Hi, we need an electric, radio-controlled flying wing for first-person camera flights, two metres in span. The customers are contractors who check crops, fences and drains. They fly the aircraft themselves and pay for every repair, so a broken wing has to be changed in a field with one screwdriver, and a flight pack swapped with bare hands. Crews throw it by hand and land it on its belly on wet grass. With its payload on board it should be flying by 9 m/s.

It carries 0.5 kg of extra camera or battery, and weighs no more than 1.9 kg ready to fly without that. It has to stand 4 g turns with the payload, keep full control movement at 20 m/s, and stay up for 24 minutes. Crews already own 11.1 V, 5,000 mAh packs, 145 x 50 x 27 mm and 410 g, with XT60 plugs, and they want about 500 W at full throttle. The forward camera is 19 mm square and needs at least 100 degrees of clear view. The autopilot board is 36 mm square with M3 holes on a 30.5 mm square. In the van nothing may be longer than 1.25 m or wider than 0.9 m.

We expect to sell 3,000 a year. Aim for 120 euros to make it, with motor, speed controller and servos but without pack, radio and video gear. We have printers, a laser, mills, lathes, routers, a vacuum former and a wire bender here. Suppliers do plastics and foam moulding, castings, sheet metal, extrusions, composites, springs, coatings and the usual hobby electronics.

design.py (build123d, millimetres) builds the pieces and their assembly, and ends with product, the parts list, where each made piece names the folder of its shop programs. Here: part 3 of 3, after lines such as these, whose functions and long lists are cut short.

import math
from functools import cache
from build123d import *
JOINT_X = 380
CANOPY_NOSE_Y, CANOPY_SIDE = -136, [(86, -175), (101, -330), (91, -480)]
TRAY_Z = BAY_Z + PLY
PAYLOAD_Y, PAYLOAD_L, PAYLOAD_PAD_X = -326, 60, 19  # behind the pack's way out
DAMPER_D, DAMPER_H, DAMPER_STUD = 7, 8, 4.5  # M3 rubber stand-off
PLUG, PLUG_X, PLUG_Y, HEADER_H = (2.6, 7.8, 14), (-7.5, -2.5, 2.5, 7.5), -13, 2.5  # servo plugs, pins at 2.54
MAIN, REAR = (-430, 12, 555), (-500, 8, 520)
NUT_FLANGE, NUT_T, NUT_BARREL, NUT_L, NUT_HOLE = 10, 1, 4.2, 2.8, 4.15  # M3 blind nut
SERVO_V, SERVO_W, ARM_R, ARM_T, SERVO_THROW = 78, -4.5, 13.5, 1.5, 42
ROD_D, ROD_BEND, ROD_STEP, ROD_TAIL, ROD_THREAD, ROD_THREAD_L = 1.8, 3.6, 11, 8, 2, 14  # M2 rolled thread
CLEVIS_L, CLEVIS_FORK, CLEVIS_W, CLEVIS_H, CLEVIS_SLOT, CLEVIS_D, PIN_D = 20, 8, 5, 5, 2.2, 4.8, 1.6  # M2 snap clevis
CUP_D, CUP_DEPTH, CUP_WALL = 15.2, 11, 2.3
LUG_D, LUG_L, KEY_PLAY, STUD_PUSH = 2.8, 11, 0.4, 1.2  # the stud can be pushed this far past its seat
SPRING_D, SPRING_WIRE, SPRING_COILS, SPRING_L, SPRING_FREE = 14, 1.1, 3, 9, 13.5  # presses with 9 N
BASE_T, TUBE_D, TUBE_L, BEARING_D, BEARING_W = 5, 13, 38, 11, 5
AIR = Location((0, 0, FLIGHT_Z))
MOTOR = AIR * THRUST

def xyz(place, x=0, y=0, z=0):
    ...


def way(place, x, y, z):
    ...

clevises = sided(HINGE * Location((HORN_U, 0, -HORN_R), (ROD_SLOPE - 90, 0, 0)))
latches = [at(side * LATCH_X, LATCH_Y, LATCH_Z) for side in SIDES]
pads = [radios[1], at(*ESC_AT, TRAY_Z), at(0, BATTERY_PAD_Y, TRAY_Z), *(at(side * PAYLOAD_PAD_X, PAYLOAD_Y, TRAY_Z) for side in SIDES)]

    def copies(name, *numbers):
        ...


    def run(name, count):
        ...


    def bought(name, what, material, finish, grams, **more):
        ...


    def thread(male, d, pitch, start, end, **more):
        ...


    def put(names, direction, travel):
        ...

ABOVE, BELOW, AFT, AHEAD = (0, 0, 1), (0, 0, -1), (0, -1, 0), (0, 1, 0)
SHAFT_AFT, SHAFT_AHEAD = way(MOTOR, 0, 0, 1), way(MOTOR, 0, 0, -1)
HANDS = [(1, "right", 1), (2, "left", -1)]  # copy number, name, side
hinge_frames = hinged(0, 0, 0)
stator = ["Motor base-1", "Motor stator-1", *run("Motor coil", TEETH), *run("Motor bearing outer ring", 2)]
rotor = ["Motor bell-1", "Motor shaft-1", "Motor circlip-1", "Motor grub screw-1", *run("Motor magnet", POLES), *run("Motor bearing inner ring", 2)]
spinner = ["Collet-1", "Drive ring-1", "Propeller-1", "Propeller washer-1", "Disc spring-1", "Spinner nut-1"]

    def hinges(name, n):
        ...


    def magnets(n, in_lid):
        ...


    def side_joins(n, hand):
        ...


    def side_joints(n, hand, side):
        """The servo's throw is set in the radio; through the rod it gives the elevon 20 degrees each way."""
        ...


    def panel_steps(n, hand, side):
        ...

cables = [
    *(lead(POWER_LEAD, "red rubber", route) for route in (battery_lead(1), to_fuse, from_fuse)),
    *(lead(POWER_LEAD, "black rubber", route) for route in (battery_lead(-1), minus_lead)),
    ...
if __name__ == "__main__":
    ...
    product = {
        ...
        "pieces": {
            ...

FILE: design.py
            **bought("Payload strap", "hook-and-loop strap 16 x 300", "fabric", "black fabric", 4),
            **bought("Cable tie", "cable tie 3.6 x 140, nylon, 180 N", "pa66", "natural white nylon", 0.71, flexible=True),
            **bought("Pad", "hook-and-loop tape 20 x 30, self-adhesive", "fabric", "black fabric", 0.5),
            **bought("Speed controller", "brushless speed controller 50 A, 2-4S, with settable current limit, 5 V 5 A regulator, low-voltage cut-off and 3.5 mm bullet plugs", "FR4 and aluminium", "red plastic", 50),
            **bought("Receiver", "radio receiver 2.4 GHz, 5 V 0.1 A", "ABS", "black plastic", 9),
            **bought("Video transmitter", "video transmitter 5.8 GHz with heat sink, 7 to 24 V 0.3 A, 0.08 A at low power", "FR4 and aluminium", "aluminium", 26),
            **bought("Video aerial", "flat dipole aerial 5.8 GHz on a coaxial lead", "FR4", "black plastic", 2),
            **bought("Receiver aerial", "flat dipole aerial 2.4 GHz on a coaxial lead", "FR4", "grey plastic", 2),
            **bought("Camera", "FPV micro camera 19 x 19, 5 to 24 V 0.1 A", "ABS", "black plastic", 9),
            **bought("Autopilot", "autopilot board 36 x 36 with gyro, accelerometer and barometer, 5 V 0.2 A", "FR4", "blue plastic", 10),
            **bought("Main fuse", "slow strip fuse 50 A, 32 V, in an insulating sleeve", "PA6", "white plastic", 6),
            **bought("Video fuse", "in-line fuse 2 A, 32 V, in an insulating sleeve", "PA6", "grey plastic", 1.5),
            **bought("Phase plug", "bullet connector pair 3.5 mm, 60 A, in heat-shrink", "brass", "black plastic", 1.5),
            **bought("Damper", "rubber stand-off 7 x 8, M3 stud and tapped hole", "brass and silicone", "red plastic", 0.8,
                     threads=[thread(True, 3, 0.5, (0, 0, 0), (0, 0, -DAMPER_STUD)), thread(False, 3, 0.5, (0, 0, DAMPER_H), (0, 0, DAMPER_H - DAMPER_STUD))]),
            **bought("Clevis", "snap clevis M2, nylon, with moulded pin 1.6", "PA6", "white plastic", 0.36, flexible=True,
                     threads=[thread(False, ROD_THREAD, 0.4, (0, 0, CLEVIS_L), (0, 0, CLEVIS_FORK))]),
            **bought("Lock washer", "spring lock washer M3, DIN 127 B, 3.1 x 6.2 x 0.8", "zinc steel", "zinc steel", 0.11),
            **bought("Disc spring", "disc spring 16 x 8.2 x 0.9 to DIN 2093, pressed flat", "spring steel", "blackened steel", 1.05),
            **bought("Servo plug", "servo plug, 3 pins at 2.54", "PA6", "black plastic", 0.4),
            **bought("Battery plug", "XT60 connector pair, 60 A", "PA6", "yellow plastic", 3.5),
            **bought("Battery socket", "XT60 connector pair, 60 A", "PA6", "yellow plastic", 3.5),
            **bought("Root plug", "servo extension connector pair with locking clip, 3 pins, 3 A", "PA6", "black plastic", 0.4),
            **bought("Root socket", "servo extension connector pair with locking clip, 3 pins, 3 A", "PA6", "black plastic", 0.5),
            **bought("Blind nut", "blind nut M3, flange 10, knurled barrel", "mild steel", "zinc steel", 0.7, threads=[thread(False, 3, 0.5, (0, 0, -NUT_L), (0, 0, NUT_T))]),
            **{name: {"bought": what} for name, what in (
                ("Washer", "ISO7089 M3"), ("Lock screw", "ISO7045 M3x8"), ("Cross screw", "ISO4762 M3x12"), ("Propeller washer", "ISO7089 M8"),
                ("Motor screw", "ISO10642 M3x6"), ("Autopilot screw", "ISO7045 M3x5"), ("Arm screw", "ISO7045 M2x4"),  # with a locking patch
                ("Clevis nut", "ISO4032 M2"), ("Latch clip", "DIN6799 3.2"), ("Magnet", "MAGNET 6x3"))}},
        "bodies": {
            "airframe": ["Centre body-1"],
            "rotor": [*rotor, *spinner],
            **{name: members for n, hand, _ in HANDS for name, members in (
                (f"{hand} arm", [f"Servo output-{n}", f"Servo arm-{n}", f"Arm screw-{n}"]),
                (f"{hand} rod", [f"Pushrod-{n}", f"Clevis-{n}", f"Clevis nut-{n}"]),
                (f"{hand} elevon", [f"{hand.title()} elevon-1", f"Horn-{n}", f"Torque tube-{n}", *hinges("Hinge tongue", n)]),
                (f"{hand} latch", [f"Latch stud-{n}", f"Latch clip-{n}"]))}},
        "joins": [
            *([name, "Centre body-1", "glue"] for name in ("Nose-1", "Main sleeve-1", "Rear sleeve-1", "Tray-1", "Latch bridge-1", "Firewall-1")),
            ["Camera plate-1", "Canopy-1", "glue"], ["Pad-1", "Centre body-1", "glue"], *([pad, "Tray-1", "glue"] for pad in copies("Pad", 2, 3, 4, 5)),
            ["Video transmitter-1", "Centre body-1", "glue"],  # by the rim of its heat sink, with silicone
            # a dab of hot melt, which peels off
            ["Camera-1", "Nose-1", "glue"], ["Video aerial-1", "Centre body-1", "glue"], ["Receiver aerial-1", "Centre body-1", "glue"],
            ["Main fuse-1", "Tray-1", "glue"], ["Video fuse-1", "Tray-1", "glue"],
            # stuck to the loop half of the tape, which pulls off its hook half
            *([unit, pad, "glue"] for unit, pad in zip(("Receiver-1", "Speed controller-1", "Battery-1"), run("Pad", 3))),
            *([strap, held, "tie"] for strap in run("Battery strap", 2) for held in ("Battery-1", "Tray-1")),  # closed by hook and loop
            ["Payload strap-1", "Tray-1", "tie"], ["Cable tie-1", "Tray-1", "tie"],
            *([plug, "Autopilot-1", "press"] for plug in run("Servo plug", len(PLUG_X))),  # held by its sprung contacts
            *([f"Blind nut-{n}", "Firewall-1" if n < 7 else "Tray-1", "press"] for n in range(3, 11)),
            ["Collet-1", "Motor shaft-1", "clamp"],  # closed by its cone when the spinner nut is tightened
            *(join for n, hand, _ in HANDS for join in side_joins(n, hand))],
        "joints": [
            {"name": "propeller", "type": "hinge", "on": "airframe", "moves": "rotor", "at": xyz(MOTOR, z=TUBE_L / 2), "axis": SHAFT_AHEAD},
            *(joint for hand in HANDS for joint in side_joints(*hand))],
        "loops": [{"between": [f"{hand} rod", f"{hand} elevon"], "at": xyz(clevises[n - 1]), "axis": way(hinge_frames[n - 1], side, 0, 0)} for n, hand, side in HANDS],
        "springs": [{"copy": f"Latch spring-{n}", "from": ["airframe", xyz(latches[n - 1], z=-CUP_DEPTH)], "to": [f"{hand} latch", xyz(latches[n - 1], z=SPRING_L - CUP_DEPTH)]}
                    for n, hand, _ in HANDS],
        "stops": [{"joint": f"{hand} latch.{motion}", "at": end, "between": [f"Latch stud-{n}", other]} for n, hand, _ in HANDS for motion, end, other in (
            ("turn", 0, f"Latch bezel-{n}"), ("turn", 90, f"Latch bezel-{n}"), ("slide", -STUD_PUSH, f"Latch bezel-{n}"), ("slide", 0, "Latch bridge-1"))],
        "drives": [
            {"joint": "propeller", "by": ["Motor stator-1", "Motor bell-1"], "rated": 0.43, "peak": 0.5, "speed": 54000},  # 21 N of static thrust at 8100 rpm
            *({"joint": f"{hand} servo", "by": [f"Servo case-{n}", f"Servo output-{n}"], "rated": 0.06, "peak": 0.18, "speed": 600} for n, hand, _ in HANDS)],
        # In EPO it balances on the thrust line, 390 behind the nose and 5% of the mean chord ahead of the neutral point; with the payload, and the pack 40 aft, 7%.
        "tools": [{"on": "Tray-1", "at": xyz(AIR, 0, PAYLOAD_Y, TRAY_Z), "payload_kg": 0.5}],
        "balances": True,
        "cables": cables,
        "order": [
            {"put": ["Centre body-1"]},
            put(["Main sleeve-1", "Rear sleeve-1"], (1, 0, 0), 2 * JOINT_X + 20),
            put(["Right body cover-1", "Left body cover-1"], BELOW, 50),
            *(step for n in (1, 2) for step in (
                {"group": f"lock {n}", "steps": [{"put": [f"Lock plate-{n}"]}, put([f"Blind nut-{n}"], ABOVE, 10)]},
                put([f"@lock {n}"], BELOW, 20))),
            {"group": "tray", "steps": [
                {"put": ["Tray-1"]},
                put(copies("Blind nut", 7, 8, 9, 10), BELOW, 10),
                {"put": [*run("Battery strap", 2), "Payload strap-1", "Cable tie-1"], "in_place": "threaded"}]},  # they are closed later
            put(["@tray"], ABOVE, 80),
            put([*run("Damper", 4), *run("Pad", len(pads)), *magnets(1, False), *magnets(2, False)], ABOVE, 70),
            put(["Autopilot-1", "Speed controller-1", "Receiver-1", "Video transmitter-1", "Receiver aerial-1", "Video aerial-1"], ABOVE, 70),
            put([*run("Autopilot screw", 4), *run("Servo plug", len(PLUG_X)), "Main fuse-1", "Video fuse-1", *run("Phase plug", 3)], ABOVE, 70),
            {"group": "motor", "steps": [
                {"put": [*stator, *rotor]},
                put(["Motor cross-1"], SHAFT_AHEAD, 15),
                put(run("Motor screw", 4), SHAFT_AHEAD, 15)]},
            {"group": "power unit", "steps": [
                {"put": ["Firewall-1"]},
                put(copies("Blind nut", 3, 4, 5, 6), SHAFT_AHEAD, 10),
                put(run("Motor cheek", 2), SHAFT_AHEAD, 10),
                put(["@motor"], SHAFT_AFT, 20),
                *(put(copies(name, 3, 4, 5, 6), SHAFT_AFT, 70) for name in ("Washer", "Lock washer")),
                put(run("Cross screw", 4), SHAFT_AFT, 80)]},
            put(["@power unit"], ABOVE, 70),
            {"group": "nose", "steps": [{"put": ["Nose-1"]}, put(["Camera-1"], AFT, 180)]},
            put(["@nose"], AHEAD, 130),
            put(run("Fin", 2), ABOVE, 50),
            put(["Main joiner-1", "Rear joiner-1"], (1, 0, 0), MAIN[2] + JOINT_X + 20),
            *(step for n, hand, side in HANDS for step in (
                *panel_steps(n, hand, side),
                put([f"Root plug-{n}", f"Root socket-{n}"], (side, 0, 0), 45),  # mated outside, with the panel a hand's width from home
                put([f"@{hand} panel"], (side, 0, 0), MAIN[2] - JOINT_X + 40),
                *(put([f"{name}-{n}"], BELOW, 20) for name in ("Washer", "Lock washer", "Lock screw")),
                {"group": f"{hand} lid", "steps": [{"put": [f"{hand.title()} lid-1"]}, put(magnets(n, True), BELOW, 10)]},
                put([f"@{hand} lid"], ABOVE, 30))),
            {"put": ["Battery-1"], "path": [[0, 0, 3], [0, -85, 0], [0, 0, 100]]},
            put(["Battery plug-1", "Battery socket-1"], ABOVE, 70),
            {"group": "canopy", "steps": [
                {"put": ["Canopy-1"]},
                put(["Camera plate-1"], BELOW, 15),
                put(run("Latch bezel", 2), ABOVE, 20),
                put(run("Latch spring", 2), ABOVE, 20),
                put(["Latch bridge-1"], BELOW, 15),  # latched to the canopy, which is its jig while it is glued into the body
                *({"put": [f"Latch stud-{n}"], "turn": {"at": xyz(latches[n - 1]), "axis": [0, 0, 1], "angle": 90}, "from": [0, 0, 1], "travel": 65} for n in (1, 2)),
                *({"put": [f"Latch clip-{n}"], "path": [[-side * 35, 0, 0], [0, 30, 0], [0, 0, -45]]} for n, _, side in HANDS)]},
            {"put": ["@canopy"], "turn": {"at": xyz(AIR, 0, CANOPY_NOSE_Y, 55), "axis": [1, 0, 0], "angle": -10}, "path": [[0, -25, 0], [0, 0, 80]]},
            *(put([name], SHAFT_AFT, 40) for name in spinner)],
        "show": [
            {"move": {"propeller": 720}, "seconds": 1, "steady": True},
            *({"move": {"propeller": 720 * (k + 2), "right servo": right * SERVO_THROW, "left servo": -other * SERVO_THROW}, "seconds": 1, "steady": True}
              for k, (right, other) in enumerate(((-1, -1), (1, 1), (-1, 1), (1, -1), (0, 0))))],
        "spec": {
            "size": [2000, 862, None],
            "grams": 1690,
            "loads": [  # each panel's share of the lift in a 4 g turn with the payload
                {"on": f"{hand.title()} panel-1", "newtons": 24, "way": [0, 0, 1], "at": xyz(AIR, side * 640, -505, 0)} for _, hand, side in HANDS],
            "work": [  # the air's moment on an elevon at full throw and 20 m/s
                {"drive": f"{hand} servo", "by": "motor", "out": f"{hand} elevon", "travel": 40, "newtons": 80, "rated": 180} for _, hand, _ in HANDS],
            "volts": 11.1,
            "watts": 500,
            "run_hours": 0.4}}
